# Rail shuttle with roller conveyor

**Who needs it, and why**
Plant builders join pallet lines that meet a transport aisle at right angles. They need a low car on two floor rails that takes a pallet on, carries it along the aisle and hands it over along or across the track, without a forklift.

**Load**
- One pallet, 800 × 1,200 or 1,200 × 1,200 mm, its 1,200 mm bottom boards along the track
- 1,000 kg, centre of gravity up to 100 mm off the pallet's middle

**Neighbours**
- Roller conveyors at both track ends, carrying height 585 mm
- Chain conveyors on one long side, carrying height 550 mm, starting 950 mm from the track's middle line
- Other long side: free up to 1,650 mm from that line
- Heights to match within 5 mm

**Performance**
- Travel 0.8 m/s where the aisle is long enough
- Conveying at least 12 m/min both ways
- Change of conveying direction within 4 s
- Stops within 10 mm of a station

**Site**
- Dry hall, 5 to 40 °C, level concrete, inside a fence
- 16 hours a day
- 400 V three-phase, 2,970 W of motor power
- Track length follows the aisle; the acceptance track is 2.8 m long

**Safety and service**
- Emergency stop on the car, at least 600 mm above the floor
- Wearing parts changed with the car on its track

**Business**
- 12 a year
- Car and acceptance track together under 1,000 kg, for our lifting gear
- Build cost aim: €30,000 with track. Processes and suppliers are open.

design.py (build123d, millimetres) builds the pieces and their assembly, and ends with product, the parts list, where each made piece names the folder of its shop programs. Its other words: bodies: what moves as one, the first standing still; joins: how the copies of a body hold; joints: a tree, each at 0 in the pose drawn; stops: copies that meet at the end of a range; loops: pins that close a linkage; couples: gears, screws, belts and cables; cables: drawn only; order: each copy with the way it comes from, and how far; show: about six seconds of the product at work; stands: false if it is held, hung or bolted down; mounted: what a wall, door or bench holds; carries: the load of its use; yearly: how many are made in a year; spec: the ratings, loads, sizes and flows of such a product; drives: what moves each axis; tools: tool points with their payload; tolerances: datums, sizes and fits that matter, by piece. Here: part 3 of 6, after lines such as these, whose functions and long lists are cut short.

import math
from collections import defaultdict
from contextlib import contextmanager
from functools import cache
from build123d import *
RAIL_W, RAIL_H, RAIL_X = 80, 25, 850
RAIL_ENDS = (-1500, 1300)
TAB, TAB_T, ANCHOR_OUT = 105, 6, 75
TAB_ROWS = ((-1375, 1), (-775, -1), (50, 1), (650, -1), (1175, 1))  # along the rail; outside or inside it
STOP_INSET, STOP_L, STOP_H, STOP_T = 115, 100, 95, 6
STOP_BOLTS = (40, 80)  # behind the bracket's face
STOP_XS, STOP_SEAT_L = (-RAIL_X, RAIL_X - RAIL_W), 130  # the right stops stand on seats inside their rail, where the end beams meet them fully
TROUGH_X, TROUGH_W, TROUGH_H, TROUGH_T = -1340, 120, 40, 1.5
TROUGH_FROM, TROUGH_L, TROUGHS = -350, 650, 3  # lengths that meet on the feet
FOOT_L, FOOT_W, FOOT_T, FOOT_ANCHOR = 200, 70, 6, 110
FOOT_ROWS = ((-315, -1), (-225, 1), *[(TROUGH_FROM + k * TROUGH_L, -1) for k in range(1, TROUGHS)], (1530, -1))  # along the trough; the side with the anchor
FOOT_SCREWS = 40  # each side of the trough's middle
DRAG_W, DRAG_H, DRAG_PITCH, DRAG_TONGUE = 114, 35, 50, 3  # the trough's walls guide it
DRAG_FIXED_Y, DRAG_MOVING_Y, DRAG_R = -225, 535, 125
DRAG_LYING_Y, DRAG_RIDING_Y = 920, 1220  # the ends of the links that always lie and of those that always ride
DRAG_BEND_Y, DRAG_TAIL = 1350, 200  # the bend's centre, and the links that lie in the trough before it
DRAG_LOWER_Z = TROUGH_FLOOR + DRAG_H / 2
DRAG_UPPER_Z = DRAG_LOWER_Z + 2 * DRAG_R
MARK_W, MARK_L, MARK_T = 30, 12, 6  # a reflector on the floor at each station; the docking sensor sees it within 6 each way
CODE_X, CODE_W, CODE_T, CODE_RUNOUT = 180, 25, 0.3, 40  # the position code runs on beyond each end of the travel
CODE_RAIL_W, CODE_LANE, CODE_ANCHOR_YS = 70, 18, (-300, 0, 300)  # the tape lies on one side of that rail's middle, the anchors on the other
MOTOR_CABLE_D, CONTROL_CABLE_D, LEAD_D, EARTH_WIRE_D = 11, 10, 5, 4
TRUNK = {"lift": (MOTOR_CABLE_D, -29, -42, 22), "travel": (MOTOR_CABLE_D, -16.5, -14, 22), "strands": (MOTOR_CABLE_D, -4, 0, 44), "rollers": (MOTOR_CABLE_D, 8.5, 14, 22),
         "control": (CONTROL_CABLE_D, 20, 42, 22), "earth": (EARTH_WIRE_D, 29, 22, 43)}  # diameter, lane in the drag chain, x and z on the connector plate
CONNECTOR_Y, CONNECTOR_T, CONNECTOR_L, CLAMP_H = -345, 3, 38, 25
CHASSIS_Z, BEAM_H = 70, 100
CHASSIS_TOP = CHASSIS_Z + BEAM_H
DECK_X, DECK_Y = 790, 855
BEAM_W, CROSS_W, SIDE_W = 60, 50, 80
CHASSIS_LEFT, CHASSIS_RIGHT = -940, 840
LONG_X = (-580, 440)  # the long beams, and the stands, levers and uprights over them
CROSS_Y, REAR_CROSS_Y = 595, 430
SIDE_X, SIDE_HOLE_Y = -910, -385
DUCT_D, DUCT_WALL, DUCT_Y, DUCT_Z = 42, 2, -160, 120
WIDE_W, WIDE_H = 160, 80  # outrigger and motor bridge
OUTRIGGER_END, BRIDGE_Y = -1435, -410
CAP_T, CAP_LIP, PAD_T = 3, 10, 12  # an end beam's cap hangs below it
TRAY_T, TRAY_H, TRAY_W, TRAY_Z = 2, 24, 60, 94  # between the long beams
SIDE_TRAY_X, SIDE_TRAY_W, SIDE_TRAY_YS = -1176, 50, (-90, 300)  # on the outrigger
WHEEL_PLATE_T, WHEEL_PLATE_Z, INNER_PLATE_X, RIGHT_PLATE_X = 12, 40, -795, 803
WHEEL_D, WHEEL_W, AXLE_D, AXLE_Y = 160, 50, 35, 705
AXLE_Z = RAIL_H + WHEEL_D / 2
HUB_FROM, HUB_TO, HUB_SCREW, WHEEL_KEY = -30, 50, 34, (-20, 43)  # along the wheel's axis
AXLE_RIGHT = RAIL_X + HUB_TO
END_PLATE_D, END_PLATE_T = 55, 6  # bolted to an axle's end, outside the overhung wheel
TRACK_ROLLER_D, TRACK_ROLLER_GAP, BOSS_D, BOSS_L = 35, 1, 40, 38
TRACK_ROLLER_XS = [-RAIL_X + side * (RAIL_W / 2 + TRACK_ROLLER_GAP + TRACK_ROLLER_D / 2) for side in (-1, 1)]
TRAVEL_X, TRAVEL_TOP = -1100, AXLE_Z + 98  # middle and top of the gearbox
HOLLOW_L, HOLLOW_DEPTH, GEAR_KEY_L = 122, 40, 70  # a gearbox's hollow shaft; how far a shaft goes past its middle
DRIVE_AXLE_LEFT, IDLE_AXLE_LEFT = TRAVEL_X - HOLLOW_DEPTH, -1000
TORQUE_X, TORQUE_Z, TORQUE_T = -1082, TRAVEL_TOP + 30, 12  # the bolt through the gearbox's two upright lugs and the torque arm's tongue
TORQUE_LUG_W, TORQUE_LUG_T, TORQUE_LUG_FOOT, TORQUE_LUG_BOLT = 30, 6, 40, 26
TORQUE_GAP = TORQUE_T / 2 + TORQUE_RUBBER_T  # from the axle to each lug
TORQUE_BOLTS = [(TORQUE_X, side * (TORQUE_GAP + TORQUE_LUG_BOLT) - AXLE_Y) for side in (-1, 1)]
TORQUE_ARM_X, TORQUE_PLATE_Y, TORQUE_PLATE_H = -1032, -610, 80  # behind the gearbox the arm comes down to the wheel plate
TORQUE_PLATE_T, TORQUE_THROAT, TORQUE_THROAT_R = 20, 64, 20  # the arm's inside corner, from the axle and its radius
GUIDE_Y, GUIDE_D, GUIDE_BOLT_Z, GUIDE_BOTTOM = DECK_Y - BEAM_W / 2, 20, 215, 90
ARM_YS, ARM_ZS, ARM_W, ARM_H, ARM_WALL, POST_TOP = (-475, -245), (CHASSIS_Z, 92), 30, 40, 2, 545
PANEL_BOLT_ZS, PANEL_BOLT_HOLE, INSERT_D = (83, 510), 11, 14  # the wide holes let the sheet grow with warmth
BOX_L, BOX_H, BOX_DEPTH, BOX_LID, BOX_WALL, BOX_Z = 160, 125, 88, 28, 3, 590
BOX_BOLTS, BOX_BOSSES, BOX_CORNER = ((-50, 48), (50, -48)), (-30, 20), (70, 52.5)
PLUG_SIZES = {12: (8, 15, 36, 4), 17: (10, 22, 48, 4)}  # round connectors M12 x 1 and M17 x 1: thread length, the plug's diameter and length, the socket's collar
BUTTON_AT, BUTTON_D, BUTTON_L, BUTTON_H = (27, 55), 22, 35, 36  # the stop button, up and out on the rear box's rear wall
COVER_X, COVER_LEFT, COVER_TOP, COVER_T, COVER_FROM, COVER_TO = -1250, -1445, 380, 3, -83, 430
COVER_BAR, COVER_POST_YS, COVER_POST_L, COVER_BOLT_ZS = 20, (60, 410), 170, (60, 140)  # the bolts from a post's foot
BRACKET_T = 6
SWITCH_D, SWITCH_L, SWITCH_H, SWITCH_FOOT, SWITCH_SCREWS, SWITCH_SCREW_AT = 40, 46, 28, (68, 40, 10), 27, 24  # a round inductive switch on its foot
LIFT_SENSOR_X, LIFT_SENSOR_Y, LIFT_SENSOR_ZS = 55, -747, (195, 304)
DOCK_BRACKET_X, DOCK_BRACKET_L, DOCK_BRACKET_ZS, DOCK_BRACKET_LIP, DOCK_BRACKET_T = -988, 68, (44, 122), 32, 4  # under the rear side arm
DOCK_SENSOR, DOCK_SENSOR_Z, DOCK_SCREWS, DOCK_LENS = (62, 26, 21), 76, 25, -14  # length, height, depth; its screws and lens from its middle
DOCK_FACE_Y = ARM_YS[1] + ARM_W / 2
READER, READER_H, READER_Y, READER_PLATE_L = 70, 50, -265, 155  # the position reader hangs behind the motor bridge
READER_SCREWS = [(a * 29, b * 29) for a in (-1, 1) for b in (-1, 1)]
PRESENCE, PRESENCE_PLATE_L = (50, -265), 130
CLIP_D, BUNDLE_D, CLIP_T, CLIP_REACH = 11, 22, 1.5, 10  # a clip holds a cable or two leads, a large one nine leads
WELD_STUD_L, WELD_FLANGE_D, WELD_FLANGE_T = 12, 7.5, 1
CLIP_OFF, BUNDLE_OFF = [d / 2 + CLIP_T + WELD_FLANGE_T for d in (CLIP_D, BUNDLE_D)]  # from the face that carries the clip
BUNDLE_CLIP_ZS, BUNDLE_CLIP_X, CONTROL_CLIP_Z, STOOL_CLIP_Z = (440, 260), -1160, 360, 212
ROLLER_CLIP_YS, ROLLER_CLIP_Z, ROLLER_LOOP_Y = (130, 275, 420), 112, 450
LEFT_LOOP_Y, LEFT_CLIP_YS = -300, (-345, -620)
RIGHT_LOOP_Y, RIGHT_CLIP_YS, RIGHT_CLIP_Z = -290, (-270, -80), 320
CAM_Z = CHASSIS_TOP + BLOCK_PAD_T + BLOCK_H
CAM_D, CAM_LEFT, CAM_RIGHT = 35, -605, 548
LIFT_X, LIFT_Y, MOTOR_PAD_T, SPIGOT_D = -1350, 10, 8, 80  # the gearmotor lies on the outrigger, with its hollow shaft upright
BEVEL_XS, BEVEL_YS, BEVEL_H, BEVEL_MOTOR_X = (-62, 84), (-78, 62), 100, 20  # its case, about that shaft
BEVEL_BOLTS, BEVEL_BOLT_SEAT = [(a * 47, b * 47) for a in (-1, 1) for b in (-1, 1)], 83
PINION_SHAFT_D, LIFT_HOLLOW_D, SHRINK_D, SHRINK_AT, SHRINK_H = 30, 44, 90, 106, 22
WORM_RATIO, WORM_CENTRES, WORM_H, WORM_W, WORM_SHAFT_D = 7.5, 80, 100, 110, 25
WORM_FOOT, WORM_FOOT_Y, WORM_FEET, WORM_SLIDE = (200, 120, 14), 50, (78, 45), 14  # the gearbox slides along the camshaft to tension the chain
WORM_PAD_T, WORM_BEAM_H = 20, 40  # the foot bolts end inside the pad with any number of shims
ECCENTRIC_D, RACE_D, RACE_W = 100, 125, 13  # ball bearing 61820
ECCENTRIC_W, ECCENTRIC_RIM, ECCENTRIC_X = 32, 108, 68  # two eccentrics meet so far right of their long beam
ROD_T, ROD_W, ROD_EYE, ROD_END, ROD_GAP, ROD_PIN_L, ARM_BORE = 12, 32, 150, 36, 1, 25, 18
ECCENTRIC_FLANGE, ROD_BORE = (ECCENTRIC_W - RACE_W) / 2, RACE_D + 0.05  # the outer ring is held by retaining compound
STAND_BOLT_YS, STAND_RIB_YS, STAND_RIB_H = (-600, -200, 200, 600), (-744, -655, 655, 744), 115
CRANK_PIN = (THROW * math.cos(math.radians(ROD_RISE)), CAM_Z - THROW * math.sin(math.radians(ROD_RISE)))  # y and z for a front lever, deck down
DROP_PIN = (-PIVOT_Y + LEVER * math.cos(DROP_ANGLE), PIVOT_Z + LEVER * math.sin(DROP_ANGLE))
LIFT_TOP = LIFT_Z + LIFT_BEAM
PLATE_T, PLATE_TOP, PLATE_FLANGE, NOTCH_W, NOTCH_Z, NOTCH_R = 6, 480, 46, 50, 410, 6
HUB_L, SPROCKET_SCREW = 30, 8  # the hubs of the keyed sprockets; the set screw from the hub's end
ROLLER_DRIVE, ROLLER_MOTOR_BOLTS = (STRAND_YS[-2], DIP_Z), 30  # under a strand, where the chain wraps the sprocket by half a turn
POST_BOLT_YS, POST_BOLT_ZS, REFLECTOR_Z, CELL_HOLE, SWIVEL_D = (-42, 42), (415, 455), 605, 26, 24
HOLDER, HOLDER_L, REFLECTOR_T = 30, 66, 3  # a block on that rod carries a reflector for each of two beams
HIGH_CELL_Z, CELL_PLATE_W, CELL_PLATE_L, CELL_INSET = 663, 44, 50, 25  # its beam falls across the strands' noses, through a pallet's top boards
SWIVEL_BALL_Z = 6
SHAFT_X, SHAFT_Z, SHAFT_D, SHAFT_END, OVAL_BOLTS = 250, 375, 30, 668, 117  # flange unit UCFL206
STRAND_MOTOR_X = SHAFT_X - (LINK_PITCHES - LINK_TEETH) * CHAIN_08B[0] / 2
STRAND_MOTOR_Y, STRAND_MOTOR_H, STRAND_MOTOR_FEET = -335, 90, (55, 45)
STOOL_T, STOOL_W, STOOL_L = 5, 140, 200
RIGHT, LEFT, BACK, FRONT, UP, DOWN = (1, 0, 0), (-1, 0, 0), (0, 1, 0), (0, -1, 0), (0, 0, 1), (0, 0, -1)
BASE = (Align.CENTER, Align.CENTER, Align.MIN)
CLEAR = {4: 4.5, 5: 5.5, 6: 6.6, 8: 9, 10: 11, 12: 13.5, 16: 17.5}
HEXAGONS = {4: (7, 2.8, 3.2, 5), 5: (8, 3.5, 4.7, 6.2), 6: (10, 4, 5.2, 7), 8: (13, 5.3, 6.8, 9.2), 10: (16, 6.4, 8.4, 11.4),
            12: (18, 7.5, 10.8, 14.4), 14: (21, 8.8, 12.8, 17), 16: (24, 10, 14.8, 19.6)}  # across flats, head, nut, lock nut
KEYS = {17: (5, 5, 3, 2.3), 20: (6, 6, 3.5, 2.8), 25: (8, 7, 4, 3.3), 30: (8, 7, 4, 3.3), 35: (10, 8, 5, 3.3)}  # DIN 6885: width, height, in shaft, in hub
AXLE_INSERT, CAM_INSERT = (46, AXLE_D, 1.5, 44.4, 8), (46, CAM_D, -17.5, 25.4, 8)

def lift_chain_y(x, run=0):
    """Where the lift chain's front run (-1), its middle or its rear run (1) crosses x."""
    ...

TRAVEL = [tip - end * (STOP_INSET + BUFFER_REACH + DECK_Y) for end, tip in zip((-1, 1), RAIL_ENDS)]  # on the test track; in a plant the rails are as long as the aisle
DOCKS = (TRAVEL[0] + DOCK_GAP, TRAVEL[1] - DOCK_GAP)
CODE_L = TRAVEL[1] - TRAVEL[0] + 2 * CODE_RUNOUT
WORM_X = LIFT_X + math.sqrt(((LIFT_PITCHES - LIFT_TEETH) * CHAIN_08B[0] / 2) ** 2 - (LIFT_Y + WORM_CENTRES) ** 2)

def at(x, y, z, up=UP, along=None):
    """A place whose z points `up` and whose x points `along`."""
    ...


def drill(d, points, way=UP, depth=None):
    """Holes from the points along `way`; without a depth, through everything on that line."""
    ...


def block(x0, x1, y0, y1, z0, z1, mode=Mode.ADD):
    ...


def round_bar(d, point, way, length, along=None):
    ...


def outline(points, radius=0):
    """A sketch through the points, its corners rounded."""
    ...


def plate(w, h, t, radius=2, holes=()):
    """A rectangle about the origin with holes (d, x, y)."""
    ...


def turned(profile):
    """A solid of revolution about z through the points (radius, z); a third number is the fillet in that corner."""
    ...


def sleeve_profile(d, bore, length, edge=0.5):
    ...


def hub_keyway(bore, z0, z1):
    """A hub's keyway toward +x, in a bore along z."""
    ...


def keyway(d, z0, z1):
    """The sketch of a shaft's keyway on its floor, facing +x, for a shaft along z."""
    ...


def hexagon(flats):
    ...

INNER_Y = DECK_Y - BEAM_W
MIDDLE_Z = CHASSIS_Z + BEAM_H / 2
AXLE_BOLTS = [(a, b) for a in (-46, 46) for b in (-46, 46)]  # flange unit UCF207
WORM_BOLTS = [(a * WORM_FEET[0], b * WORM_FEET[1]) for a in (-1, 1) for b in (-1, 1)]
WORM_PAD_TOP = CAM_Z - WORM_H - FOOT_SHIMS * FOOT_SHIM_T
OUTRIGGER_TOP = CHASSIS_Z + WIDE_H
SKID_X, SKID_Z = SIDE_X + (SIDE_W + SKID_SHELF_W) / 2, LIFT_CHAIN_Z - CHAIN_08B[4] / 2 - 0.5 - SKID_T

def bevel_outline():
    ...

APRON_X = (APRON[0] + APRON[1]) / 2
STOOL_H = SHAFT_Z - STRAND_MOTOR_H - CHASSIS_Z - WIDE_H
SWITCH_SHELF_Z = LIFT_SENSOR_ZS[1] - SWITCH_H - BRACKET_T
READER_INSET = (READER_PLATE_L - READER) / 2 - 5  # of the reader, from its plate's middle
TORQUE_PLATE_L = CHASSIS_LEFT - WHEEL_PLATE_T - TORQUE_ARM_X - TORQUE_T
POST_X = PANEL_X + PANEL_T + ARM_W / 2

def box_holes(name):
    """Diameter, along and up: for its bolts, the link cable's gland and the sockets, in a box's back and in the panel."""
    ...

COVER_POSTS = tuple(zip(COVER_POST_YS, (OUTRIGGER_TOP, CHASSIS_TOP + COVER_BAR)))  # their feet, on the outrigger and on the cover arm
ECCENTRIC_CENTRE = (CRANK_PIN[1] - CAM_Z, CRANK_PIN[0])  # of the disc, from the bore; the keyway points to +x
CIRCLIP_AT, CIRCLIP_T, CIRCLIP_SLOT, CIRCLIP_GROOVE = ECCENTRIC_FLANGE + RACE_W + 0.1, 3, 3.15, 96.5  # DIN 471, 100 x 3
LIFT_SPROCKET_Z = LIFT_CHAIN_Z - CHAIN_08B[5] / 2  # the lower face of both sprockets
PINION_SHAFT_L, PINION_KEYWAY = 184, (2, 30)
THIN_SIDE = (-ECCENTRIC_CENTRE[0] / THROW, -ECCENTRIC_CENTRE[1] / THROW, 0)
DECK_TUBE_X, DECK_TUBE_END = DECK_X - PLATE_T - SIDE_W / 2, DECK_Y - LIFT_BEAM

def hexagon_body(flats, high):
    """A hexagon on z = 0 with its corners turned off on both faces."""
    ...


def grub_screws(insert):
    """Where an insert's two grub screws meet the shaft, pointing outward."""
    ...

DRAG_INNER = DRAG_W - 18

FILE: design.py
def open_links(places):
    with Locations(*places):
        Box(DRAG_INNER, 0.55 * DRAG_PITCH, 2 * DRAG_H, mode=Mode.SUBTRACT)  # open between the cross bars
        with Locations(at(-DRAG_W / 2, 0, 0, RIGHT), at(DRAG_W / 2, 0, 0, RIGHT)):
            Cylinder(7, 4, mode=Mode.SUBTRACT)  # the links' pins


def drag_run(start, end, z):
    with BuildPart() as chain:
        block(-DRAG_W / 2, DRAG_W / 2, start + 20, end, z - DRAG_H / 2, z + DRAG_H / 2)
        block(-DRAG_INNER / 2, DRAG_INNER / 2, start, end, z - DRAG_H / 2 + DRAG_TONGUE, z + DRAG_H / 2 - DRAG_TONGUE, Mode.SUBTRACT)
        open_links([Pos(0, y, z) for y in range(end - DRAG_PITCH // 2, start + 40, -DRAG_PITCH)])
        block(-DRAG_W / 2, DRAG_W / 2, start - 15, start + 20, z - DRAG_H / 2, z - DRAG_H / 2 + DRAG_TONGUE)  # the end bracket
        drill(CLEAR[6], [(side * FOOT_SCREWS, start, z - DRAG_H / 2) for side in (-1, 1)], UP, DRAG_TONGUE)
    return chain.part


@cache
def make_drag_chain_lower_run():
    return drag_run(DRAG_FIXED_Y, DRAG_LYING_Y, DRAG_LOWER_Z)


@cache
def make_drag_chain_upper_run():
    return drag_run(DRAG_MOVING_Y, DRAG_RIDING_Y, DRAG_UPPER_Z)


@cache
def make_drag_chain_bend():  # it rolls at half the car's travel, as one piece
    """About its centre."""
    with BuildPart() as bend:
        for half, width, mode in ((DRAG_H / 2, DRAG_W, Mode.ADD), (DRAG_H / 2 - DRAG_TONGUE, DRAG_INNER, Mode.SUBTRACT)):
            with BuildSketch(Plane.YZ):
                Circle(DRAG_R + half)
                Circle(DRAG_R - half, mode=Mode.SUBTRACT)
                Rectangle(4 * DRAG_R, 4 * DRAG_R, align=(Align.MAX, Align.CENTER), mode=Mode.SUBTRACT)
                with Locations((0, -DRAG_R)):
                    Rectangle(DRAG_TAIL, 2 * half, align=(Align.MAX, Align.CENTER))
            extrude(amount=width / 2, both=True, mode=mode)
        open_links([Rot((k + 0.5) * 180 / 8, 0, 0) * Pos(0, 0, -DRAG_R) for k in range(8)] + [Pos(0, -y, -DRAG_R) for y in range(DRAG_PITCH // 2, DRAG_TAIL, DRAG_PITCH)])
    return bend.part


@cache
def make_cable_clamp():  # its foot and saddles are one block
    with BuildPart() as clamp:
        add(plate(DRAG_W, 20, CLAMP_H, 3, [(CLEAR[6], side * FOOT_SCREWS, 0) for side in (-1, 1)]))
        for d, lane, *_ in TRUNK.values():
            drill(d + 0.2, [(lane, 0, DRAG_H / 2 - DRAG_TONGUE)], BACK)
    return clamp.part

# ================================================================ bought: gearmotors
def brake_motor(size, length, cowl, box_at):
    """A finned motor along +z from its flange, with the brake and encoder under a square cowl; the terminal box faces +y."""
    r, fins = size / 2, length - cowl
    with BuildPart() as motor:
        Cylinder(0.93 * r, 14, align=BASE)
        with BuildSketch():
            Circle(0.78 * r)
            with PolarLocations(0.83 * r, 24):
                Rectangle(0.24 * r, 4)
        extrude(amount=fins)
        with BuildSketch(Plane.XY.offset(fins)):
            RectangleRounded(size, size, 0.33 * size)
        extrude(amount=cowl)
        fillet(motor.edges().group_by(Axis.Z)[-1], 0.15 * size)
        seam = length - 0.65 * size  # between the brake's housing and the fan's cowl
        with BuildSketch(Plane.XY.offset(seam)):
            Circle(size)
            RectangleRounded(size - 3, size - 3, 0.33 * size - 1.5, mode=Mode.SUBTRACT)
        extrude(amount=-2, mode=Mode.SUBTRACT)
        corner = (r - 0.33 * size) * math.sqrt(2) + 0.33 * size
        for way in [Vector(a, b, 0).normalized() for a in (-1, 1) for b in (-1, 1)]:  # the cowl's screws
            round_bar(9, way * (corner - 1) + Vector(0, 0, seam + 9), way, 4, UP)
        with BuildSketch(Plane.XY.offset(length)):
            RectangleRounded(0.64 * size, 0.64 * size, 0.16 * size)
        extrude(amount=-2, mode=Mode.SUBTRACT)
        grille = [(a * 11, b * 11, length - 2) for a in range(-4, 5) for b in range(-4, 5) if (a ** 4 + b ** 4) ** 0.25 * 11 < 0.32 * size - 6]
        with Locations(*grille):
            Box(8, 8, 10, mode=Mode.SUBTRACT)
        top = Plane((0, r - 20, box_at), x_dir=RIGHT, z_dir=BACK)
        with BuildSketch(top):
            RectangleRounded(0.66 * size, 0.85 * size, 10)
        extrude(amount=46)
        with BuildSketch(top.offset(46)):  # the lid
            RectangleRounded(0.66 * size + 4, 0.85 * size + 4, 12)
        extrude(amount=20)
        fillet(motor.edges().group_by(Axis.Y)[-1], 5)
        drill(8, [(a * (0.33 * size - 11), r + 46, box_at + b * (0.425 * size - 11)) for a in (-1, 1) for b in (-1, 1)], FRONT, 3)
    return motor.part


def socket(d, point, way):
    """A keyed round socket on a unit's face: a collar, and the thread for its plug's ring."""
    thread_l, across, _, collar = PLUG_SIZES[d]
    round_bar(across, Vector(point) - Vector(way), way, collar + 1)
    round_bar(d, point, way, collar + thread_l)


@cache
def make_hollow_shaft():
    """A gearbox's output along z, keyed for 35, with a disc for the retaining bolt."""
    with BuildPart() as hollow:
        Cylinder(25, HOLLOW_L)
        drill(AXLE_D, [(0, 0, 0)])
        hub_keyway(AXLE_D, -HOLLOW_DEPTH, HOLLOW_L / 2)
        round_bar(AXLE_D + 2, (0, 0, -HOLLOW_DEPTH), DOWN, 6)
        drill(CLEAR[12], [(0, 0, 0)])
    return hollow.part


TRAVEL_SOCKET = (17, (-28, -188, 110), BACK)


@cache
def make_travel_gearmotor():
    """In the car's directions, about the axle in the middle of the gearbox."""
    top = TRAVEL_TOP - AXLE_Z
    with BuildPart() as case:
        extrude(Plane.YZ * outline([(62, -45), (62, top), (-62, top), (-80, 70), (-98, 70), (-98, -50), (-60, -74), (36, -74)], 8), 52, both=True)
        fillet(case.edges().filter_by(Plane.YZ), 5)
        round_bar(108, (-58, 0, 0), RIGHT, 116)  # the output flanges
        for side in (-1, 1):  # ribs
            for y, z0, z1 in ((-66, -58, 80), (-84, -48, 62)):
                block(side * 50, side * 57, y - 3, y + 3, z0, z1)
            block(side * 50, side * 57, -58, 52, 74, 80)
            with BuildSketch(Plane.YZ.offset(side * 50)):  # from the output flange toward the motor
                with PolarLocations(68, 3, 140, 70, endpoint=True):
                    Rectangle(36, 6)
            extrude(amount=side * 6)
            drill(8, [(side * 58, 44 * math.cos(k * math.pi / 3), 44 * math.sin(k * math.pi / 3)) for k in range(6)], (-side, 0, 0), 6)
        round_bar(120, (0, -96, 24), FRONT, 14)
        with Locations(at(0, -110, 24, FRONT)):
            add(brake_motor(145, 312, 150, 140))
        socket(*TRAVEL_SOCKET)
        for y in (-290, -255):  # blanking plugs in the terminal box
            extrude(at(46, y, 108, RIGHT) * hexagon(22), 9)
        round_bar(14, (-10, 40, top), UP, 6)  # breather
        drill(50.1, [(0, 0, 0)], RIGHT)
        drill(10, [(x - TRAVEL_X, y + AXLE_Y, top) for x, y in TORQUE_BOLTS], DOWN, 18)
    return case.part


LIFT_SOCKET = (17, (-14, 229.5, 134), BACK)


@cache
def make_lift_gearmotor():
    """It lies on its side; in the car's directions, about the upright output on the mounting face."""
    (left, right), (front, back), middle = BEVEL_XS, BEVEL_YS, BEVEL_H / 2
    with BuildPart() as case:
        extrude(bevel_outline(), BEVEL_H)
        fillet(case.edges().group_by(Axis.Z)[-1], 6)
        for x in range(left + 25, right - 20, 12):  # ribs
            block(x - 2, x + 2, front - 2, front + 1, 10, BEVEL_H - 14)
        round_bar(104, (0, 0, BEVEL_H), UP, 3)  # the upper output flange
        round_bar(SPIGOT_D, (0, 0, 0), DOWN, 5)
        chamfer(case.edges().group_by(Axis.Z)[0], 1)
        round_bar(84, (BEVEL_MOTOR_X, back, middle), BACK, 24)
        round_bar(120, (BEVEL_MOTOR_X, back + 24, middle), BACK, 14)
        with Locations(at(BEVEL_MOTOR_X, back + 38, middle, BACK, LEFT)):
            add(brake_motor(140, 260, 122, 70))
        socket(*LIFT_SOCKET)
        block(-48, -30, 150, 225, middle - 28, middle + 12)  # the pad of the rating plate
        drill(LIFT_HOLLOW_D + 0.1, [(0, 0, 0)])
        drill(CLEAR[8], [(*p, 0) for p in BEVEL_BOLTS])
        drill(15, [(*p, BEVEL_BOLT_SEAT) for p in BEVEL_BOLTS], UP, BEVEL_H)
    return case.part


@cache
def make_lift_hollow_shaft():
    return turned(sleeve_profile(LIFT_HOLLOW_D, PINION_SHAFT_D, SHRINK_AT + SHRINK_H, 1))


@cache
def make_shrink_disc():  # its two rings and their bolts are one piece
    """The bolts draw the rings up their cones, which squeezes the hollow shaft onto the shaft inside it."""
    r, s, seam = SHRINK_D / 2, LIFT_HOLLOW_D / 2, SHRINK_H / 2
    with BuildPart() as disc:
        add(turned([(s, 0), (r - 2, 0), (r, 2), (r, seam - 1), (r - 6, seam - 1), (r - 6, seam + 1), (r, seam + 1), (r, SHRINK_H - 2), (r - 2, SHRINK_H), (s, SHRINK_H)]))
        with Locations((0, 0, SHRINK_H)), PolarLocations((r + s) / 2, 7):
            add(hexagon_body(*HEXAGONS[8][:2]))
    return disc.part


WORM_D, WORM_L, WORM_WHEEL_W = 32, 80, 30
WORM_WHEEL_D, WORM_SHAFT_L = 2 * WORM_CENTRES - WORM_D - 1, CAM_Z - WORM_H - LIFT_SPROCKET_Z


@cache
def make_worm_gearbox():
    """In the car's directions, about the camshaft; the worm stands upright in front of it."""
    half = WORM_W / 2
    with BuildPart() as case:
        extrude(Plane.YZ * outline([(-WORM_CENTRES, -WORM_H), (90, -WORM_H), (90, 40), (40, 90), (-WORM_CENTRES, 90)], 12), half, both=True)
        round_bar(130, (-half - 4, 0, 0), RIGHT, WORM_W + 8)  # the bearing covers
        round_bar(76, (0, -WORM_CENTRES, -WORM_H), UP, 2 * WORM_H)
        with BuildSketch(Plane.XY.offset(-WORM_H)), Locations((0, WORM_FOOT_Y)):
            RectangleRounded(*WORM_FOOT[:2], 6)
            with Locations(*WORM_BOLTS):
                SlotCenterToCenter(WORM_SLIDE, 12, mode=Mode.SUBTRACT)
        extrude(amount=WORM_FOOT[2])
        drill(50.1, [(0, 0, 0)], RIGHT)
        drill(WORM_WHEEL_D + 6, [(-WORM_WHEEL_W / 2 - 0.1, 0, 0)], RIGHT, WORM_WHEEL_W + 0.2)
        drill(WORM_SHAFT_D + 0.1, [(0, -WORM_CENTRES, -WORM_H)], UP, WORM_H + WORM_L + 0.5)
        drill(WORM_D + 6, [(0, -WORM_CENTRES, -WORM_L / 2 - 0.1)], UP, WORM_L + 0.2)
    return case.part


@cache
def make_worm_wheel():  # on its hollow shaft; its teeth are left out
    length = WORM_W + 12
    with BuildPart() as wheel:
        with Locations((0, 0, -length / 2)):
            add(turned(sleeve_profile(50, CAM_D, length, 1)))
        Cylinder(WORM_WHEEL_D / 2, WORM_WHEEL_W)
        drill(CAM_D, [(0, 0, 0)])
        hub_keyway(CAM_D, -length / 2, length / 2)
    return wheel.part


@cache
def make_worm_shaft():  # its thread is left out
    """Along z from its lower end, with its key toward +x."""
    middle = WORM_SHAFT_L + WORM_H
    with BuildPart() as worm:
        round_bar(WORM_SHAFT_D, (0, 0, 0), UP, middle + WORM_L)
        chamfer(worm.edges().filter_by(GeomType.CIRCLE), 1)
        round_bar(WORM_D, (0, 0, middle - WORM_L / 2), UP, WORM_L)
        extrude(keyway(WORM_SHAFT_D, *PINION_KEYWAY), KEYS[WORM_SHAFT_D][1])
        drill(10, [(0, 0, 0)], UP, 22)
    return worm.part


def output_shaft(d, length, key):
    """Along +z from the gearbox's face, with its key toward +x."""
    with BuildPart() as output:
        round_bar(d, (0, 0, -30), UP, length + 30)
        extrude(keyway(d, *key), KEYS[d][1])
    return output.part


STRAND_FEET_Y = BRIDGE_Y - STRAND_MOTOR_Y
STRAND_SOCKET = (17, (-86, -178, 0), BACK)


@cache
def make_strand_gearmotor():
    """In the car's directions, about the output shaft where it leaves the gearbox."""
    with BuildPart() as case:
        extrude(Plane.XZ * outline([(-44, -STRAND_MOTOR_H), (44, -STRAND_MOTOR_H), (44, -52), (66, -25), (66, 35), (36, 66), (-36, 66), (-66, 35), (-66, -25), (-44, -52)], 8), 108)
        block(-70, 70, STRAND_FEET_Y - 68, STRAND_FEET_Y + 68, -STRAND_MOTOR_H, 14 - STRAND_MOTOR_H)
        with Locations(at(0, -108, 0, FRONT, UP)):
            add(brake_motor(145, 295, 140, 132))
        socket(*STRAND_SOCKET)
        drill(25.1, [(0, 0, 0)], FRONT, 30.5)
        drill(CLEAR[8], [(a * STRAND_MOTOR_FEET[0], STRAND_FEET_Y + b * STRAND_MOTOR_FEET[1], -STRAND_MOTOR_H) for a in (-1, 1) for b in (-1, 1)], UP, 14)
    return case.part


@cache
def make_strand_output_shaft():
    return output_shaft(25, 45, (5, 40))


ROLLER_SOCKET = (17, (72, 81, -126), FRONT)


@cache
def make_roller_gearmotor():
    """About the output shaft on the mounting flange; it is turned half round in the car."""
    with BuildPart() as case:
        round_bar(100, (0, 0, 0), RIGHT, 14)
        round_bar(72, (0, 0, 0), RIGHT, 118)
        extrude(Plane.YZ.offset(30) * outline([(-52, -88), (58, -88), (58, 44), (-52, 44)], 12), 84)
        with Locations(at(72, 58, -50, BACK, RIGHT)):
            add(brake_motor(125, 270, 125, 76))
        socket(*ROLLER_SOCKET)
        drill(20.1, [(0, 0, 0)], RIGHT, 30.5)
        drill(8, [(0, a * ROLLER_MOTOR_BOLTS, b * ROLLER_MOTOR_BOLTS) for a in (-1, 1) for b in (-1, 1)], RIGHT, 13)
    return case.part


@cache
def make_roller_output_shaft():
    return output_shaft(20, 60, (32, 57))


# ================================================================ bought: electrics
BOSS_TOP = 32


def box_base(name):
    """On its back, seen from the lid; in the car its x points to the front."""
    with BuildPart() as box:
        add(plate(BOX_L, BOX_H, BOX_DEPTH, 8))
        with BuildSketch(Plane.XY.offset(BOX_WALL)):
            RectangleRounded(BOX_L - 2 * BOX_WALL, BOX_H - 2 * BOX_WALL, 5)
            with GridLocations(2 * BOX_CORNER[0] + 2, 2 * BOX_CORNER[1] + 2, 2, 2):
                RectangleRounded(16, 16, 4, mode=Mode.SUBTRACT)
        extrude(amount=BOX_DEPTH, mode=Mode.SUBTRACT)
        for u in BOX_BOSSES:
            round_bar(10, (-u, 0, 0), UP, BOSS_TOP)
        drill(4, [(-u, 0, BOSS_TOP) for u in BOX_BOSSES], DOWN, 12)
        drill(4, [(a * BOX_CORNER[0], b * BOX_CORNER[1], BOX_DEPTH) for a in (-1, 1) for b in (-1, 1)], DOWN, 14)
        for d, u, v in box_holes(name):
            drill(d, [(-u, v, 0)])
        if name == "Power":
            drill(BUTTON_D + 0.3, [(-BOX_L / 2, *BUTTON_AT)], RIGHT, BOX_WALL)  # IEC 60947-5-1, 22.3
    return box.part


@cache
def make_power_box():
    return box_base("Power")


@cache
def make_signal_box():
    return box_base("Signal")


@cache
def make_box_lid():
    corners = [(a * BOX_CORNER[0], b * BOX_CORNER[1]) for a in (-1, 1) for b in (-1, 1)]
    with BuildPart() as lid:
        add(plate(BOX_L, BOX_H, BOX_LID, 8))
        fillet(lid.edges().group_by(Axis.Z)[-1], 3)
        with BuildSketch():
            RectangleRounded(BOX_L - 2 * BOX_WALL, BOX_H - 2 * BOX_WALL, 5)
            with GridLocations(2 * BOX_CORNER[0] + 2, 2 * BOX_CORNER[1] + 2, 2, 2):
                RectangleRounded(16, 16, 4, mode=Mode.SUBTRACT)
        extrude(amount=BOX_LID - BOX_WALL, mode=Mode.SUBTRACT)
        block(-60, 60, -44, 44, BOX_LID - 1, BOX_LID, Mode.SUBTRACT)
        with Locations((0, 0, BOX_LID - 1)):  # the window's flap, its hinge, ribs and catch are one with the lid
            add(plate(116, 84, 2.5, 3))
        round_bar(5, (-50, 40, BOX_LID + 1), RIGHT, 100)
        for y in (-16, 2, 20):
            block(-52, 52, y - 1, y + 1, BOX_LID, BOX_LID + 2.5)
        block(-5, 50, -41, -27, BOX_LID, BOX_LID + 5)
        drill(CLEAR[4], [(*p, 0) for p in corners])
        drill(8, [(*p, BOX_LID) for p in corners], DOWN, 8)
    return lid.part


@cache
def make_terminal_block(poles):
    with BuildPart() as strip:
        block(-64, 64, -14, 14, 0, 30)
        block(-64, 64, -6, 6, 6, 30, Mode.SUBTRACT)
        for side in (-1, 1):
            drill(4, [((k + 0.5) * 240 / poles - 60, side * 14, 12) for k in range(poles // 2)], (0, -side, 0), 6)
        drill(CLEAR[4], [(-u, 0, 0) for u in BOX_BOSSES])
    return strip.part


@cache
def make_gland():  # M20 x 1.5
    with BuildPart() as gland:
        extrude(hexagon(25), 6)
        add(turned([(0, -15), (10, -15), (10, 8), (11.5, 8), (11.5, 22), (7.5, 27), (0, 27)]))
        drill(12, [(0, 0, 0)])
    return gland.part


@cache
def make_thin_nut(d, flats, high):
    with BuildPart() as nut:
        extrude(hexagon(flats), high)
        drill(d, [(0, 0, 0)])
    return nut.part


BOX_SOCKET_L = 14


@cache
def make_panel_socket(d, length):
    """Its collar lies on z = 0, its threaded body below."""
    with BuildPart() as body:
        round_bar(PLUG_SIZES[d][1], (0, 0, 0), UP, PLUG_SIZES[d][3])
        round_bar(d, (0, 0, -length), UP, length + PLUG_SIZES[d][3] + PLUG_SIZES[d][0])
    return body.part


@cache
def make_plug(d):
    """Its ring seats on z = 0; the cable runs from the contacts out along z."""
    thread_l, across, length, _ = PLUG_SIZES[d]
    r, ring, bore = across / 2, thread_l + 4, (LEAD_D if d == 12 else MOTOR_CABLE_D) / 2
    return turned([(d / 2, 0), (r, 0), (r, ring), (r - 1, ring), (r - 1, length - 12), (r - 3.5, length), (bore, length), (bore, thread_l + 1), (d / 2, thread_l + 1)])


ANGLED_PLUG_OUT = (20, 0, 16)


@cache
def make_angled_plug():
    """M12; its ring seats on z = 0, and the lead leaves along x."""
    thread_l, across, *_ = PLUG_SIZES[12]
    with BuildPart() as plug:
        round_bar(across, (0, 0, 0), UP, ANGLED_PLUG_OUT[2] + 7)
        round_bar(10, ANGLED_PLUG_OUT, LEFT, ANGLED_PLUG_OUT[0])
        drill(12, [(0, 0, 0)], UP, thread_l + 1)
    return plug.part


@cache
def make_cable_clip(d):
    """Its eye lies on z = 0 about the stud; the lined loop lies toward +y, along x."""
    with BuildPart() as clip:
        block(-6, 6, -7, d / 2 + CLIP_REACH, 0, CLIP_T)
        round_bar(d + 2 * CLIP_T - 0.2, (-6, d / 2 + CLIP_REACH, d / 2 + CLIP_T), RIGHT, 12)
        drill(d, [(0, d / 2 + CLIP_REACH, d / 2 + CLIP_T)], RIGHT)
        drill(6.4, [(0, 0, 0)])
    return clip.part


@cache
def make_weld_stud():  # ISO 13918
    return turned([(0, 0), (WELD_FLANGE_D / 2, 0), (WELD_FLANGE_D / 2, WELD_FLANGE_T), (3, WELD_FLANGE_T), (3, WELD_STUD_L - 0.6), (2.4, WELD_STUD_L), (0, WELD_STUD_L)])


LUG_T, LUG_BARREL, LUG_FROM, LUG_TO, TOOTHED_T = 0.8, 5.6, 9, 17, 0.7


@cache
def make_ring_terminal():
    """Its eye lies on z = 0, and its barrel points along x."""
    with BuildPart() as lug:
        Cylinder(5.5, LUG_T, align=BASE)
        block(0, LUG_FROM + 2, -2, 2, 0, LUG_T)
        round_bar(LUG_BARREL, (LUG_FROM, 0, LUG_BARREL / 2 + 0.1), RIGHT, LUG_TO - LUG_FROM)
        drill(4, [(LUG_TO, 0, LUG_BARREL / 2 + 0.1)], LEFT, 5)
        drill(6.4, [(0, 0, 0)])
    return lug.part


SWITCH_SOCKET, DOCK_SOCKET = (12, (0, SWITCH_L, SWITCH_H), BACK), (12, (0, 0, -1), DOWN)


@cache
def make_inductive_switch():
    """Its foot lies on z = 0, and its round head looks toward -y."""
    with BuildPart() as switch:
        round_bar(SWITCH_D, (0, 0, SWITCH_H), BACK, SWITCH_L, DOWN)
        fillet(switch.edges().filter_by(GeomType.CIRCLE), 10)
        with Locations((0, SWITCH_SCREW_AT, 0)):
            add(plate(*SWITCH_FOOT, 14, [(CLEAR[5], side * SWITCH_SCREWS, 0) for side in (-1, 1)]))
            add(plate(SWITCH_D - 4, 22, SWITCH_H, 4))
        socket(*SWITCH_SOCKET)
    return switch.part


@cache
def make_docking_sensor():
    """Its back lies on z = 0, and its lens looks toward -y."""
    _, high, deep = DOCK_SENSOR
    with BuildPart() as sensor:
        add(plate(*DOCK_SENSOR, 3, [(CLEAR[4], side * DOCK_SCREWS, 0) for side in (-1, 1)]))
        drill(10, [(DOCK_LENS, -high / 2, deep / 2)], BACK, 1)
        socket(*DOCK_SOCKET)
    return sensor.part


@cache
def make_station_mark():
    return plate(MARK_W, MARK_L, MARK_T)


READER_SOCKET = (12, (0, READER / 2, 35), BACK)


@cache
def make_position_reader():
    """Its window, on z = 0, looks down at the code tape."""
    with BuildPart() as reader:
        add(plate(READER, READER, READER_H, 5))
        drill(46, [(0, 0, 0)], UP, 1.5)
        drill(5, [(*p, READER_H) for p in READER_SCREWS], DOWN, 9)
        socket(*READER_SOCKET)
    return reader.part


@cache
def make_code_tape():
    return plate(CODE_W, CODE_L, CODE_T)


SWIVEL_BALL_R, SWIVEL_THREAD_L, CELL_SOCKET = 12, 8, (12, (0, 0, -16), DOWN)


@cache
def make_swivel_mount():
    """Its ball is set so that the photocell looks at its target."""
    with BuildPart() as mount:
        extrude(hexagon(30), 2 * SWIVEL_BALL_Z)
        round_bar(SWIVEL_D, (0, 0, 0), DOWN, SWIVEL_THREAD_L)
        drill(21, [(0, 0, 0)])
        with Locations((0, 0, SWIVEL_BALL_Z)):
            Sphere(SWIVEL_BALL_R, mode=Mode.SUBTRACT)
    return mount.part


@cache
def make_photocell():
    """About its ball; it looks along z."""
    with BuildPart() as cell:
        round_bar(18, CELL_SOCKET[1], UP, 30)
        Sphere(SWIVEL_BALL_R - 0.02)
        drill(14, [(0, 0, 13)], UP, 2)
        socket(*CELL_SOCKET)
    return cell.part


@cache
def make_reflector():
    return plate(HOLDER, HOLDER_L - 2, REFLECTOR_T, 3)


@cache
def make_stop_button():
    """Its collar lies on z = 0, its threaded body with the contacts below."""
    r, neck = BUTTON_D / 2, BUTTON_H - 17
    return turned([(0, -BUTTON_L), (r, -BUTTON_L), (r, 0), (15, 0), (15, 9), (10, 9), (10, neck), (20, neck), (20, BUTTON_H - 6), (14, BUTTON_H), (0, BUTTON_H)])


# ================================================================ where each copy sits, and in which order it is fitted
PLACES, BODIES = defaultdict(list), {"track": [], "car": []}
JOINS, JOINTS, LOOPS, COUPLES, STEPS = [], [], [], [], [[]]
CABLE_ENDS = {}  # where a cable leaves each plug and lug: body, point, direction, and its length inside
HALF_TURN = Rot(0, 0, 180)
ENDS = ((-1, Location()), (1, HALF_TURN))  # front or left, and the same turned half round


def put(piece, place, body="car"):
    PLACES[piece].append(place)
    copy = f"{piece}-{len(PLACES[piece])}"
    BODIES.setdefault(body, []).append(copy)
    return copy


def step(copies, way=UP, travel=60, **how):
    STEPS[-1].append({"put": copies, **(how or {"from": list(way), "travel": travel})})
    return copies


def axis_of(place):
    return [round(c, 6) for c in place.z_axis.direction]


def fit(piece, places, way=None, travel=60, body="car", **how):
    """One step: copies of a piece, which come from `way`, or else along their own z."""
    return step([put(piece, place, body) for place in places], way or axis_of(places[0]), travel, **how)


def fit_unit(fixed, moving, way, travel=60):
    """One step: the two parts (piece, place, body) of a bought unit."""
    return step([put(*fixed), put(*moving)], way, travel)


def screw(kind, d, length, places, body="car", **how):
    return fit(f"{kind} M{d}x{length}", places, travel=length + 5, body=body, **how)


def lock_insert(insert, place, body):
    d = insert[-1]
    for grub in grub_screws(insert):
        screw("Set screw", d, d, [place * grub * Pos(0, 0, d)], body)


def key_top(bore):
    _, high, depth, _ = KEYS[bore]
    return bore / 2 - depth + high


def lock_sprocket(place, bore, chain, body):
    screw("Set screw", 6, 8, [place * at(key_top(bore) + 8, 0, HUB_L - chain[5] / 2 - SPROCKET_SCREW, RIGHT)], body)


def lock_nuts(d, places, body="car", **how):
    return fit(f"Lock nut M{d}", places, travel=25, body=body, **how)


def join(kind, copies, others):
    JOINS.extend([a, b, kind] for a in copies for b in others)
    return copies


def weld(copies, *others):
    return join("weld", copies, [copy for group in others for copy in group])


@contextmanager
def aside(name, way=UP, travel=300, **how):
    """The steps inside are done on the bench; the group then goes in as a whole."""
    STEPS.append([])
    yield
    steps = STEPS.pop()
    STEPS[-1].append({"group": name, "steps": steps})
    step([f"@{name}"], way, travel, **how)


def hinge(name, on, point, axis, **more):
    JOINTS.append({"name": name, "type": "hinge", "on": on, "moves": name, "at": list(point), "axis": list(axis), **more})
    return name


def chained(follows, drive, wheel, driver, chain, crossed=False):
    COUPLES.append({"follows": follows, "drive": drive, "between": [wheel, driver], "belt": chain, **({"crossed": True} if crossed else {})})


def cable_end(name, body, place, inside=0):
    CABLE_ENDS[name] = (body, place.position, place.z_axis.direction, inside)


def fit_plug(name, unit, unit_socket, body="car", outlet=None, **how):
    """On a unit's socket; with an `outlet`, in the unit's directions, it is an angled one."""
    d, point, way = unit_socket
    thread_l, _, length, collar = PLUG_SIZES[d]
    place = unit * at(*Vector(point) + Vector(way) * collar, way, outlet)
    fit(f"{'Angled plug' if outlet else 'Plug'} M{d}", [place], travel=15, body=body, **how)
    if outlet:
        cable_end(name, body, place * at(*ANGLED_PLUG_OUT, RIGHT))
    else:
        cable_end(name, body, place * Pos(0, 0, length), length - thread_l)


def fit_earth_lug(name, place, body):
    """A toothed washer on bare metal, and the wire's lug on it."""
    fit("Toothed lock washer", [place], travel=20, body=body)
    fit("Earth lug", [place * Pos(0, 0, TOOTHED_T)], travel=20, body=body)
    cable_end(name, body, place * at(LUG_TO, 0, TOOTHED_T + LUG_BARREL / 2 + 0.1, RIGHT))
    return place * Pos(0, 0, TOOTHED_T + LUG_T)


def fit_clips(host, d, loops, normal, along, body="car"):
    """By the middles of their loops, which lie `along` a face that looks toward `normal`."""
    places = [at(*loop, normal, along) * Pos(0, -d / 2 - CLIP_REACH, -d / 2 - CLIP_T) for loop in loops]
    weld(fit("Weld stud", [place * Pos(0, 0, -WELD_FLANGE_T) for place in places], travel=20, body=body), [host])
    fit(f"Cable clip {d}", places, travel=20, body=body)
    lock_nuts(6, [place * Pos(0, 0, CLIP_T) for place in places], body)


def lay_track():
    for side in (-1, 1):
        with aside(f"rail {side}"):
            rail = fit("Rail", [at(side * RAIL_X, 0, 0)], body="track")
            tabs = [at(side * (RAIL_X + out * (RAIL_W + TAB) / 2), y, 0, UP, (side * out, 0, 0)) for y, out in TAB_ROWS]
            weld(fit("Rail tab", tabs, body="track"), rail)
            if side > 0:
                weld(fit("Stop seat", [at(STOP_XS[1], tip + end * (sum(STOP_BOLTS) / 2 - STOP_INSET), 0) for end, tip in zip((-1, 1), RAIL_ENDS)], body="track"), rail)
        fit("Floor anchor", [tab * Pos(ANCHOR_OUT - TAB / 2, 0, TAB_T) for tab in tabs], body="track")
    fit("Station mark", [at(DOCK_BRACKET_X + DOCK_LENS, DOCK_FACE_Y - DOCK_SENSOR[2] / 2 + dock, 0) for dock in DOCKS], body="track")
    code_rail = at(CODE_X + CODE_LANE, READER_Y + sum(TRAVEL) / 2, 0)
    carrier = fit("Code rail", [code_rail], body="track")
    fit("Floor anchor", [code_rail * Pos(CODE_LANE, y, TAB_T) for y in CODE_ANCHOR_YS], body="track")
    join("glue", fit("Code tape", [code_rail * Pos(-CODE_LANE, 0, TAB_T)], body="track"), carrier)
    end_plate = at(TROUGH_X, CONNECTOR_Y, 0, FRONT)
    with aside("trough"):
        feet = fit("Trough foot", [at(TROUGH_X + side * (FOOT_L - TROUGH_W) / 2, y, 0, UP, (side, 0, 0)) for y, side in FOOT_ROWS], body="track")
        for k in range(TROUGHS):
            start = TROUGH_FROM + k * TROUGH_L
            weld(fit("Trough", [at(TROUGH_X, start, FOOT_T)], body="track"), [foot for foot, (y, _) in zip(feet, FOOT_ROWS) if start <= y <= start + TROUGH_L])
        weld(fit("Connector plate", [end_plate], body="track"), ["Trough-1"])
    fit("Floor anchor", [at(TROUGH_X + side * FOOT_ANCHOR, y, FOOT_T) for y, side in FOOT_ROWS], body="track")
    holes = {name: end_plate * Pos(x, z, CONNECTOR_T) for name, (_, _, x, z) in TRUNK.items()}
    earth = holes.pop("earth")
    screw("Bolt", 6, 12, [fit_earth_lug("track earth", earth * at(0, 0, -CONNECTOR_T, DOWN), "track")], "track")
    lock_nuts(6, [earth], "track")
    fit("Track connector", list(holes.values()), body="track")
    fit("Socket nut M17", [hole * at(0, 0, -CONNECTOR_T, DOWN) for hole in holes.values()], travel=45, body="track")
    for name, hole in holes.items():
        cable_end(f"track {name}", "track", hole * at(0, 0, -CONNECTOR_L, DOWN))

def weld_chassis():
    ends = fit("End beam", [at(0, end * GUIDE_Y, MIDDLE_Z) for end in (-1, 1)])
    left, right = [weld(fit(piece, [at(x, 0, MIDDLE_Z, UP, BACK)], travel=150), ends) for piece, x in zip(("Left long beam", "Long beam"), LONG_X)]
    crosses = weld(fit("Left cross beam", [at(0, end * CROSS_Y, MIDDLE_Z) for end in (-1, 1)], travel=150), left)
    right_crosses = weld(fit("Right cross beam", [at(0, end * CROSS_Y, MIDDLE_Z) for end in (-1, 1)], travel=150), right)
    weld(fit("Rear cross beam", [at(0, REAR_CROSS_Y, MIDDLE_Z)], travel=150), left, right)
    bridge = weld(fit("Motor bridge", [at(0, BRIDGE_Y, CHASSIS_Z + WIDE_H / 2)], travel=150), left, right)
    side = weld(fit("Side beam", [at(SIDE_X, 0, MIDDLE_Z, UP, BACK)], travel=150), crosses)
    weld(fit("Cable duct", [at(0, DUCT_Y, DUCT_Z, RIGHT)], LEFT, 450), side, left)
    outrigger = weld(fit("Outrigger", [at(0, 0, CHASSIS_Z + WIDE_H / 2)], LEFT), side)
    weld(fit("Motor pad", [at(LIFT_X, LIFT_Y, OUTRIGGER_TOP)]), outrigger)
    gearbox_beam = weld(fit("Gearbox beam", [at(0, WORM_FOOT_Y, WORM_PAD_TOP - WORM_PAD_T - WORM_BEAM_H / 2)], RIGHT), left)
    weld(fit("Gearbox pad", [at(WORM_X, WORM_FOOT_Y, WORM_PAD_TOP - WORM_PAD_T)]), gearbox_beam)
    weld(fit("Skid shelf", [at(SKID_X, lift_chain_y(SKID_X), SKID_Z - BRACKET_T)], RIGHT), side)
    cover_arm = weld(fit("Cover arm", [at(COVER_X, COVER_POST_YS[1], CHASSIS_TOP + COVER_BAR / 2, RIGHT)], UP), side)
    for (y, foot), under in zip(COVER_POSTS, (outrigger, cover_arm)):
        weld(fit("Cover post", [at(COVER_X + COVER_BAR / 2, y, foot)]), under)
    shelf_arm = weld(fit("Cover arm", [at(COVER_X, DRAG_MOVING_Y, CHASSIS_TOP + COVER_BAR / 2, RIGHT)], UP), side)
    weld(fit("Chain shelf", [at(COVER_X, DRAG_MOVING_Y, 0)], LEFT), shelf_arm)
    weld(fit("Side tray", [at(SIDE_TRAY_X, 0, CHASSIS_Z + WIDE_H)]), outrigger)
    weld(fit("Cable tray", [at(0, DUCT_Y, TRAY_Z, UP, FRONT)], DOWN, 100), left, right)
    weld(fit("Apron", [at(APRON_X, 0, CHASSIS_TOP)]), side)
    weld(fit("Reader plate", [at(CODE_X, READER_Y - READER_INSET, CHASSIS_Z + WIDE_H)]), bridge)
    weld(fit("Presence plate", [at(PRESENCE[0], PRESENCE[1] + CELL_INSET - PRESENCE_PLATE_L / 2, CHASSIS_Z + WIDE_H)]), bridge)
    legs = [at(STRAND_MOTOR_X, BRIDGE_Y + side * STOOL_W / 2, CHASSIS_Z + WIDE_H + (STOOL_H - STOOL_T) / 2, (0, -side, 0)) for side in (-1, 1)]
    weld(weld(fit("Stool leg", legs, UP), bridge), fit("Stool top", [at(STRAND_MOTOR_X, BRIDGE_Y, SHAFT_Z - STRAND_MOTOR_H - STOOL_T)]))
    for k, (end, turn) in enumerate(ENDS):
        end_beam = ends[k:k + 1]
        weld(fit("End beam cap", [at(CHASSIS_RIGHT - CAP_T, end * GUIDE_Y, MIDDLE_Z - CAP_LIP / 2, RIGHT)]), end_beam)
        face = turn * at(0, -AXLE_Y, AXLE_Z, RIGHT) * Pos(0, 0, -WHEEL_PLATE_T / 2)
        weld(fit("Left wheel plate", [Pos(CHASSIS_LEFT - WHEEL_PLATE_T / 2, 0, 0) * face], LEFT), end_beam, crosses[k:k + 1])
        weld(fit("Inner wheel plate", [Pos(INNER_PLATE_X + WHEEL_PLATE_T / 2, 0, 0) * face], UP, 150), end_beam, crosses[k:k + 1])
        weld(fit("Right wheel plate", [Pos(RIGHT_PLATE_X + WHEEL_PLATE_T / 2, 0, 0) * face], RIGHT), end_beam, right_crosses[k:k + 1])
        weld(fit("Roller boss", [at(x, end * GUIDE_Y, CHASSIS_Z, DOWN) for x in TRACK_ROLLER_XS]), end_beam)
        weld(fit("Guide sleeve" if end < 0 else "Wide guide sleeve", [at(0, end * GUIDE_Y, CHASSIS_Z)], travel=120), end_beam)
    for x, long_beam in zip(LONG_X, (left, right)):
        weld(fit("Stand pad", [at(x, y, CHASSIS_TOP) for y in STAND_BOLT_YS]), long_beam)
        weld(fit("Bearing pad", [at(x, 0, CHASSIS_TOP)]), long_beam)
    bracket = weld(fit("Lift sensor bracket", [at(LIFT_SENSOR_X, -INNER_Y, CHASSIS_TOP, RIGHT)], BACK), ends[:1])
    weld(fit("Switch shelf", [at(LIFT_SENSOR_X + BRACKET_T / 2, LIFT_SENSOR_Y + SWITCH_SCREW_AT, SWITCH_SHELF_Z)]), bracket)
    root = weld(fit("Torque plate", [at(TORQUE_ARM_X + TORQUE_T + TORQUE_PLATE_L / 2, TORQUE_PLATE_Y + TORQUE_PLATE_T / 2, MIDDLE_Z, FRONT)], LEFT), ["Left wheel plate-1"])
    torque_arm = weld(fit("Torque arm", [at(TORQUE_ARM_X, -AXLE_Y, AXLE_Z, RIGHT)], LEFT), root)
    weld(fit("Torque tongue", [at(TORQUE_X, TORQUE_T / 2 - AXLE_Y, TORQUE_Z, FRONT)], LEFT), torque_arm)
    for y, z in zip(ARM_YS, ARM_ZS):
        arm = weld(fit("Side arm", [at(0, y, z + ARM_H / 2)], LEFT), side)
        post = weld(fit("Side post", [at(POST_X, y, CHASSIS_Z)], LEFT), arm)
        weld(fit("Post insert", [at(POST_X + ARM_W / 2, y, z, LEFT) for z in PANEL_BOLT_ZS]), post)
    weld(fit("Floor sensor bracket", [at(DOCK_BRACKET_X, DOCK_FACE_Y, 0)], BACK, 45), arm)


BUNDLE_X, BUNDLE_Y, BUNDLE_Z = POST_X + ARM_W / 2 + BUNDLE_OFF, ARM_YS[1] - BUNDLE_D / 2 - CLIP_REACH, ARM_ZS[1] + ARM_H + BUNDLE_OFF
CONTROL_WAY = (POST_X + CLIP_D / 2 + CLIP_REACH, ARM_YS[1] + ARM_W / 2 + CLIP_OFF)
TRAVEL_CLIP = Vector(TRAVEL_X + TRAVEL_SOCKET[1][0], ARM_YS[0], ARM_ZS[0] + ARM_H + CLIP_OFF)
STOOL_CLIP = Vector(STRAND_MOTOR_X + STRAND_SOCKET[1][0], BRIDGE_Y + STOOL_W / 2 + CLIP_OFF, STOOL_CLIP_Z)
BRIDGE_CLIP = Vector(LIFT_SENSOR_X + BRACKET_T + SWITCH_H, BRIDGE_Y, CHASSIS_Z + WIDE_H + CLIP_OFF)
LEFT_BEAM_WAY, RIGHT_BEAM_WAY = [x + side * (BEAM_W / 2 + CLIP_OFF) for side, x in zip((-1, 1), LONG_X)]
LEFT_PLATE_WAY, RIGHT_PLATE_WAY, TUBE_WAY = PLATE_FLANGE - CLIP_OFF - DECK_X, DECK_X + CLIP_OFF, DECK_TUBE_X - SIDE_W / 2 - CLIP_OFF
LEFT_CLIP_Z = LIFT_TOP - CLIP_OFF


def fit_chassis_clips():
    fit_clips("Side arm-2", BUNDLE_D, [(BUNDLE_CLIP_X, BUNDLE_Y, BUNDLE_Z)], UP, LEFT)
    fit_clips("Side post-2", BUNDLE_D, [(BUNDLE_X, BUNDLE_Y, z) for z in BUNDLE_CLIP_ZS], RIGHT, UP)
    fit_clips("Side post-2", CLIP_D, [(*CONTROL_WAY, CONTROL_CLIP_Z)], BACK, UP)
    fit_clips("Side arm-1", CLIP_D, [TRAVEL_CLIP], UP, BACK)
    fit_clips("Stool leg-2", CLIP_D, [STOOL_CLIP], BACK, DOWN)
    fit_clips("Motor bridge-1", CLIP_D, [BRIDGE_CLIP], UP, BACK)
    fit_clips("Left long beam-1", CLIP_D, [(LEFT_BEAM_WAY, LEFT_CLIP_YS[0], DUCT_Z)], LEFT, BACK)
    fit_clips("Long beam-1", CLIP_D, [(RIGHT_BEAM_WAY, RIGHT_CLIP_YS[0], DUCT_Z), *[(RIGHT_BEAM_WAY, y, ROLLER_CLIP_Z) for y in ROLLER_CLIP_YS]], RIGHT, FRONT)


def fit_wheel(x, y, body, way, travel):
    place = at(x, y, AXLE_Z, RIGHT, UP)
    return fit_unit(("Wheel centre", place, body), ("Wheel tread", place, body), way, travel)[1]


def fit_axle_bearing(place, axle, travel, inboard=True):
    out = axis_of(place)
    fit_unit(("Axle bearing", place, "car"), ("Axle bearing ring", place, axle), out, travel)
    from_above = {"path": [[80 * out[0], 0, 0], [0, 0, 200]]} if inboard else {}
    screw("Bolt", 12, 30, [place * Pos(a, b, 16) for a, b in AXLE_BOLTS], **from_above)


def fit_running_gear():
    for end, _ in ENDS:
        y = end * AXLE_Y
        axle = hinge("drive axle" if end < 0 else "idle axle", "car", (0, y, AXLE_Z), RIGHT)
        outer, right = [at(x, y, AXLE_Z, LEFT, FRONT) for x in (CHASSIS_LEFT - WHEEL_PLATE_T, RIGHT_PLATE_X)]
        inner = at(INNER_PLATE_X + WHEEL_PLATE_T, y, AXLE_Z, RIGHT)
        fit_axle_bearing(inner, axle, 60)
        fit_axle_bearing(right, axle, 60)
        fit("Wheel spacer", [at(HUB_TO - RAIL_X, y, AXLE_Z, RIGHT)], LEFT, 40, axle)
        tread = fit_wheel(-RAIL_X, y, axle, UP, 200)
        with aside(axle, LEFT, 2100):
            fit(axle.capitalize(), [at(0, y, AXLE_Z, RIGHT, UP)], UP, body=axle)
            fit("Key 10x8x63", [at(sum(WHEEL_KEY) / 2 - RAIL_X, y, AXLE_Z, RIGHT, UP)], UP, body=axle)
        fit("Long wheel spacer", [at(HUB_FROM - RAIL_X, y, AXLE_Z, LEFT)], travel=280, body=axle)
        fit_axle_bearing(outer, axle, 220, inboard=False)
        for place in (outer, inner, right):
            lock_insert(AXLE_INSERT, place, axle)
        fit("Wheel spacer", [at(RAIL_X + HUB_FROM, y, AXLE_Z, LEFT)], RIGHT, 110, axle)
        fit("Key 10x8x63", [at(sum(WHEEL_KEY) / 2 + RAIL_X, y, AXLE_Z, RIGHT, UP)], UP, 100, axle)
        fit_wheel(RAIL_X, y, axle, RIGHT, 100)
        fit("Axle end plate", [at(AXLE_RIGHT, y, AXLE_Z, RIGHT)], travel=20, body=axle)
        screw("Bolt", 12, 25, [at(AXLE_RIGHT + END_PLATE_T, y, AXLE_Z, RIGHT)], axle)
        screw("Set screw", 8, 10, [at(side * RAIL_X + HUB_SCREW, y, AXLE_Z + key_top(AXLE_D) + 10) for side in (-1, 1)], axle)
        COUPLES.append({"follows": axle, "drive": "travel", "between": [tread, "Rail-1"], "friction": True})
        for x in TRACK_ROLLER_XS:
            place = at(x, end * GUIDE_Y, CHASSIS_Z - BOSS_L, DOWN)
            roller = hinge(f"track roller {len(PLACES['Track roller']) + 1}", "car", place.position, UP)
            fit_unit(("Track roller stud", place, "car"), ("Track roller", place, roller), DOWN)
    join("press", fit("Guide bush", [at(0, -GUIDE_Y, CHASSIS_TOP)]), ["Guide sleeve-1"])
    join("press", fit("Slotted guide bush", [at(0, GUIDE_Y, CHASSIS_TOP, UP, BACK)]), ["Wide guide sleeve-1"])


def fit_travel_drive():
    """The gearbox rides on the axle; two lugs on its top hold the torque arm's tongue between rubber washers."""
    on_axle, outside = at(TRAVEL_X, -AXLE_Y, AXLE_Z, RIGHT, DOWN), TORQUE_GAP + TORQUE_LUG_T
    fit("Key 10x8x70", [on_axle], DOWN, 30, "drive axle")
    fit_unit(("Travel gearmotor", at(TRAVEL_X, -AXLE_Y, AXLE_Z), "car"), ("Travel hollow shaft", on_axle, "drive axle"), LEFT, 200)
    screw("Bolt", 12, 25, [at(DRIVE_AXLE_LEFT - 6, -AXLE_Y, AXLE_Z, LEFT)], "drive axle")
    fit("Torque lug", [Pos(TORQUE_X, -AXLE_Y, TRAVEL_TOP) * turn * Pos(0, -TORQUE_GAP, 0) for _, turn in ENDS])
    screw("Bolt", 10, 20, [at(x, y, TRAVEL_TOP + TORQUE_LUG_T) for x, y in TORQUE_BOLTS])
    fit("Rubber washer", [at(TORQUE_X, side * TORQUE_T / 2 - AXLE_Y, TORQUE_Z, (0, side, 0)) for side in (-1, 1)], UP)
    screw("Cap screw", 8, 55, [at(TORQUE_X, -outside - AXLE_Y, TORQUE_Z, FRONT)])
    lock_nuts(8, [at(TORQUE_X, outside - AXLE_Y, TORQUE_Z, BACK)])
    fit_plug("travel", at(TRAVEL_X, -AXLE_Y, AXLE_Z), TRAVEL_SOCKET)


def corner(x, end):
    return f"{'front' if end < 0 else 'rear'} {'left' if x < 0 else 'right'}"


def fit_eccentric(x, end, way):
    """The front rod's eccentric lies to the right of the rear one's, each with its flange outward."""
    out, name = (end, 0, 0), corner(x, end)
    place = at(x + ECCENTRIC_X - end * ECCENTRIC_W, 0, CAM_Z, out, UP)
    crank = Vector(x + ECCENTRIC_X - end * (ECCENTRIC_W + ROD_T) / 2, -end * CRANK_PIN[0], CRANK_PIN[1])
    on_rod = at(*crank, out, (0, end * (CRANK_PIN[0] - DROP_PIN[0]), DROP_PIN[1] - CRANK_PIN[1]))
    rod = hinge(f"{name} rod", "lift", crank, RIGHT)
    with aside(f"{name} eccentric", way, 800):
        eccentric = fit("Eccentric", [place], body="lift")
        with aside(rod, out, 60):
            link = fit("Lift rod", [on_rod], body=rod)
            race = on_rod * Pos(0, 0, (ROD_T - RACE_W) / 2)
            outer, inner = fit_unit(("Eccentric bearing", race, rod), ("Eccentric bearing ring", race, "lift"), out)
            join("glue", [outer], link)  # retaining compound
        join("press", [inner], eccentric)
        join("snap", fit("Circlip", [place * Pos(*ECCENTRIC_CENTRE, CIRCLIP_AT)], body="lift"), eccentric)
    screw("Set screw", 6, 10, [place * at(0, 0, ECCENTRIC_FLANGE / 2, THIN_SIDE, UP) * Pos(0, 0, CAM_D / 2 + 10)], "lift")


def fit_pillow_block(x, way, travel):
    place = at(x, 0, CAM_Z, RIGHT)
    fit_unit(("Pillow block", place, "car"), ("Pillow block ring", place, "lift"), way, travel)
    lock_insert(CAM_INSERT, place, "lift")
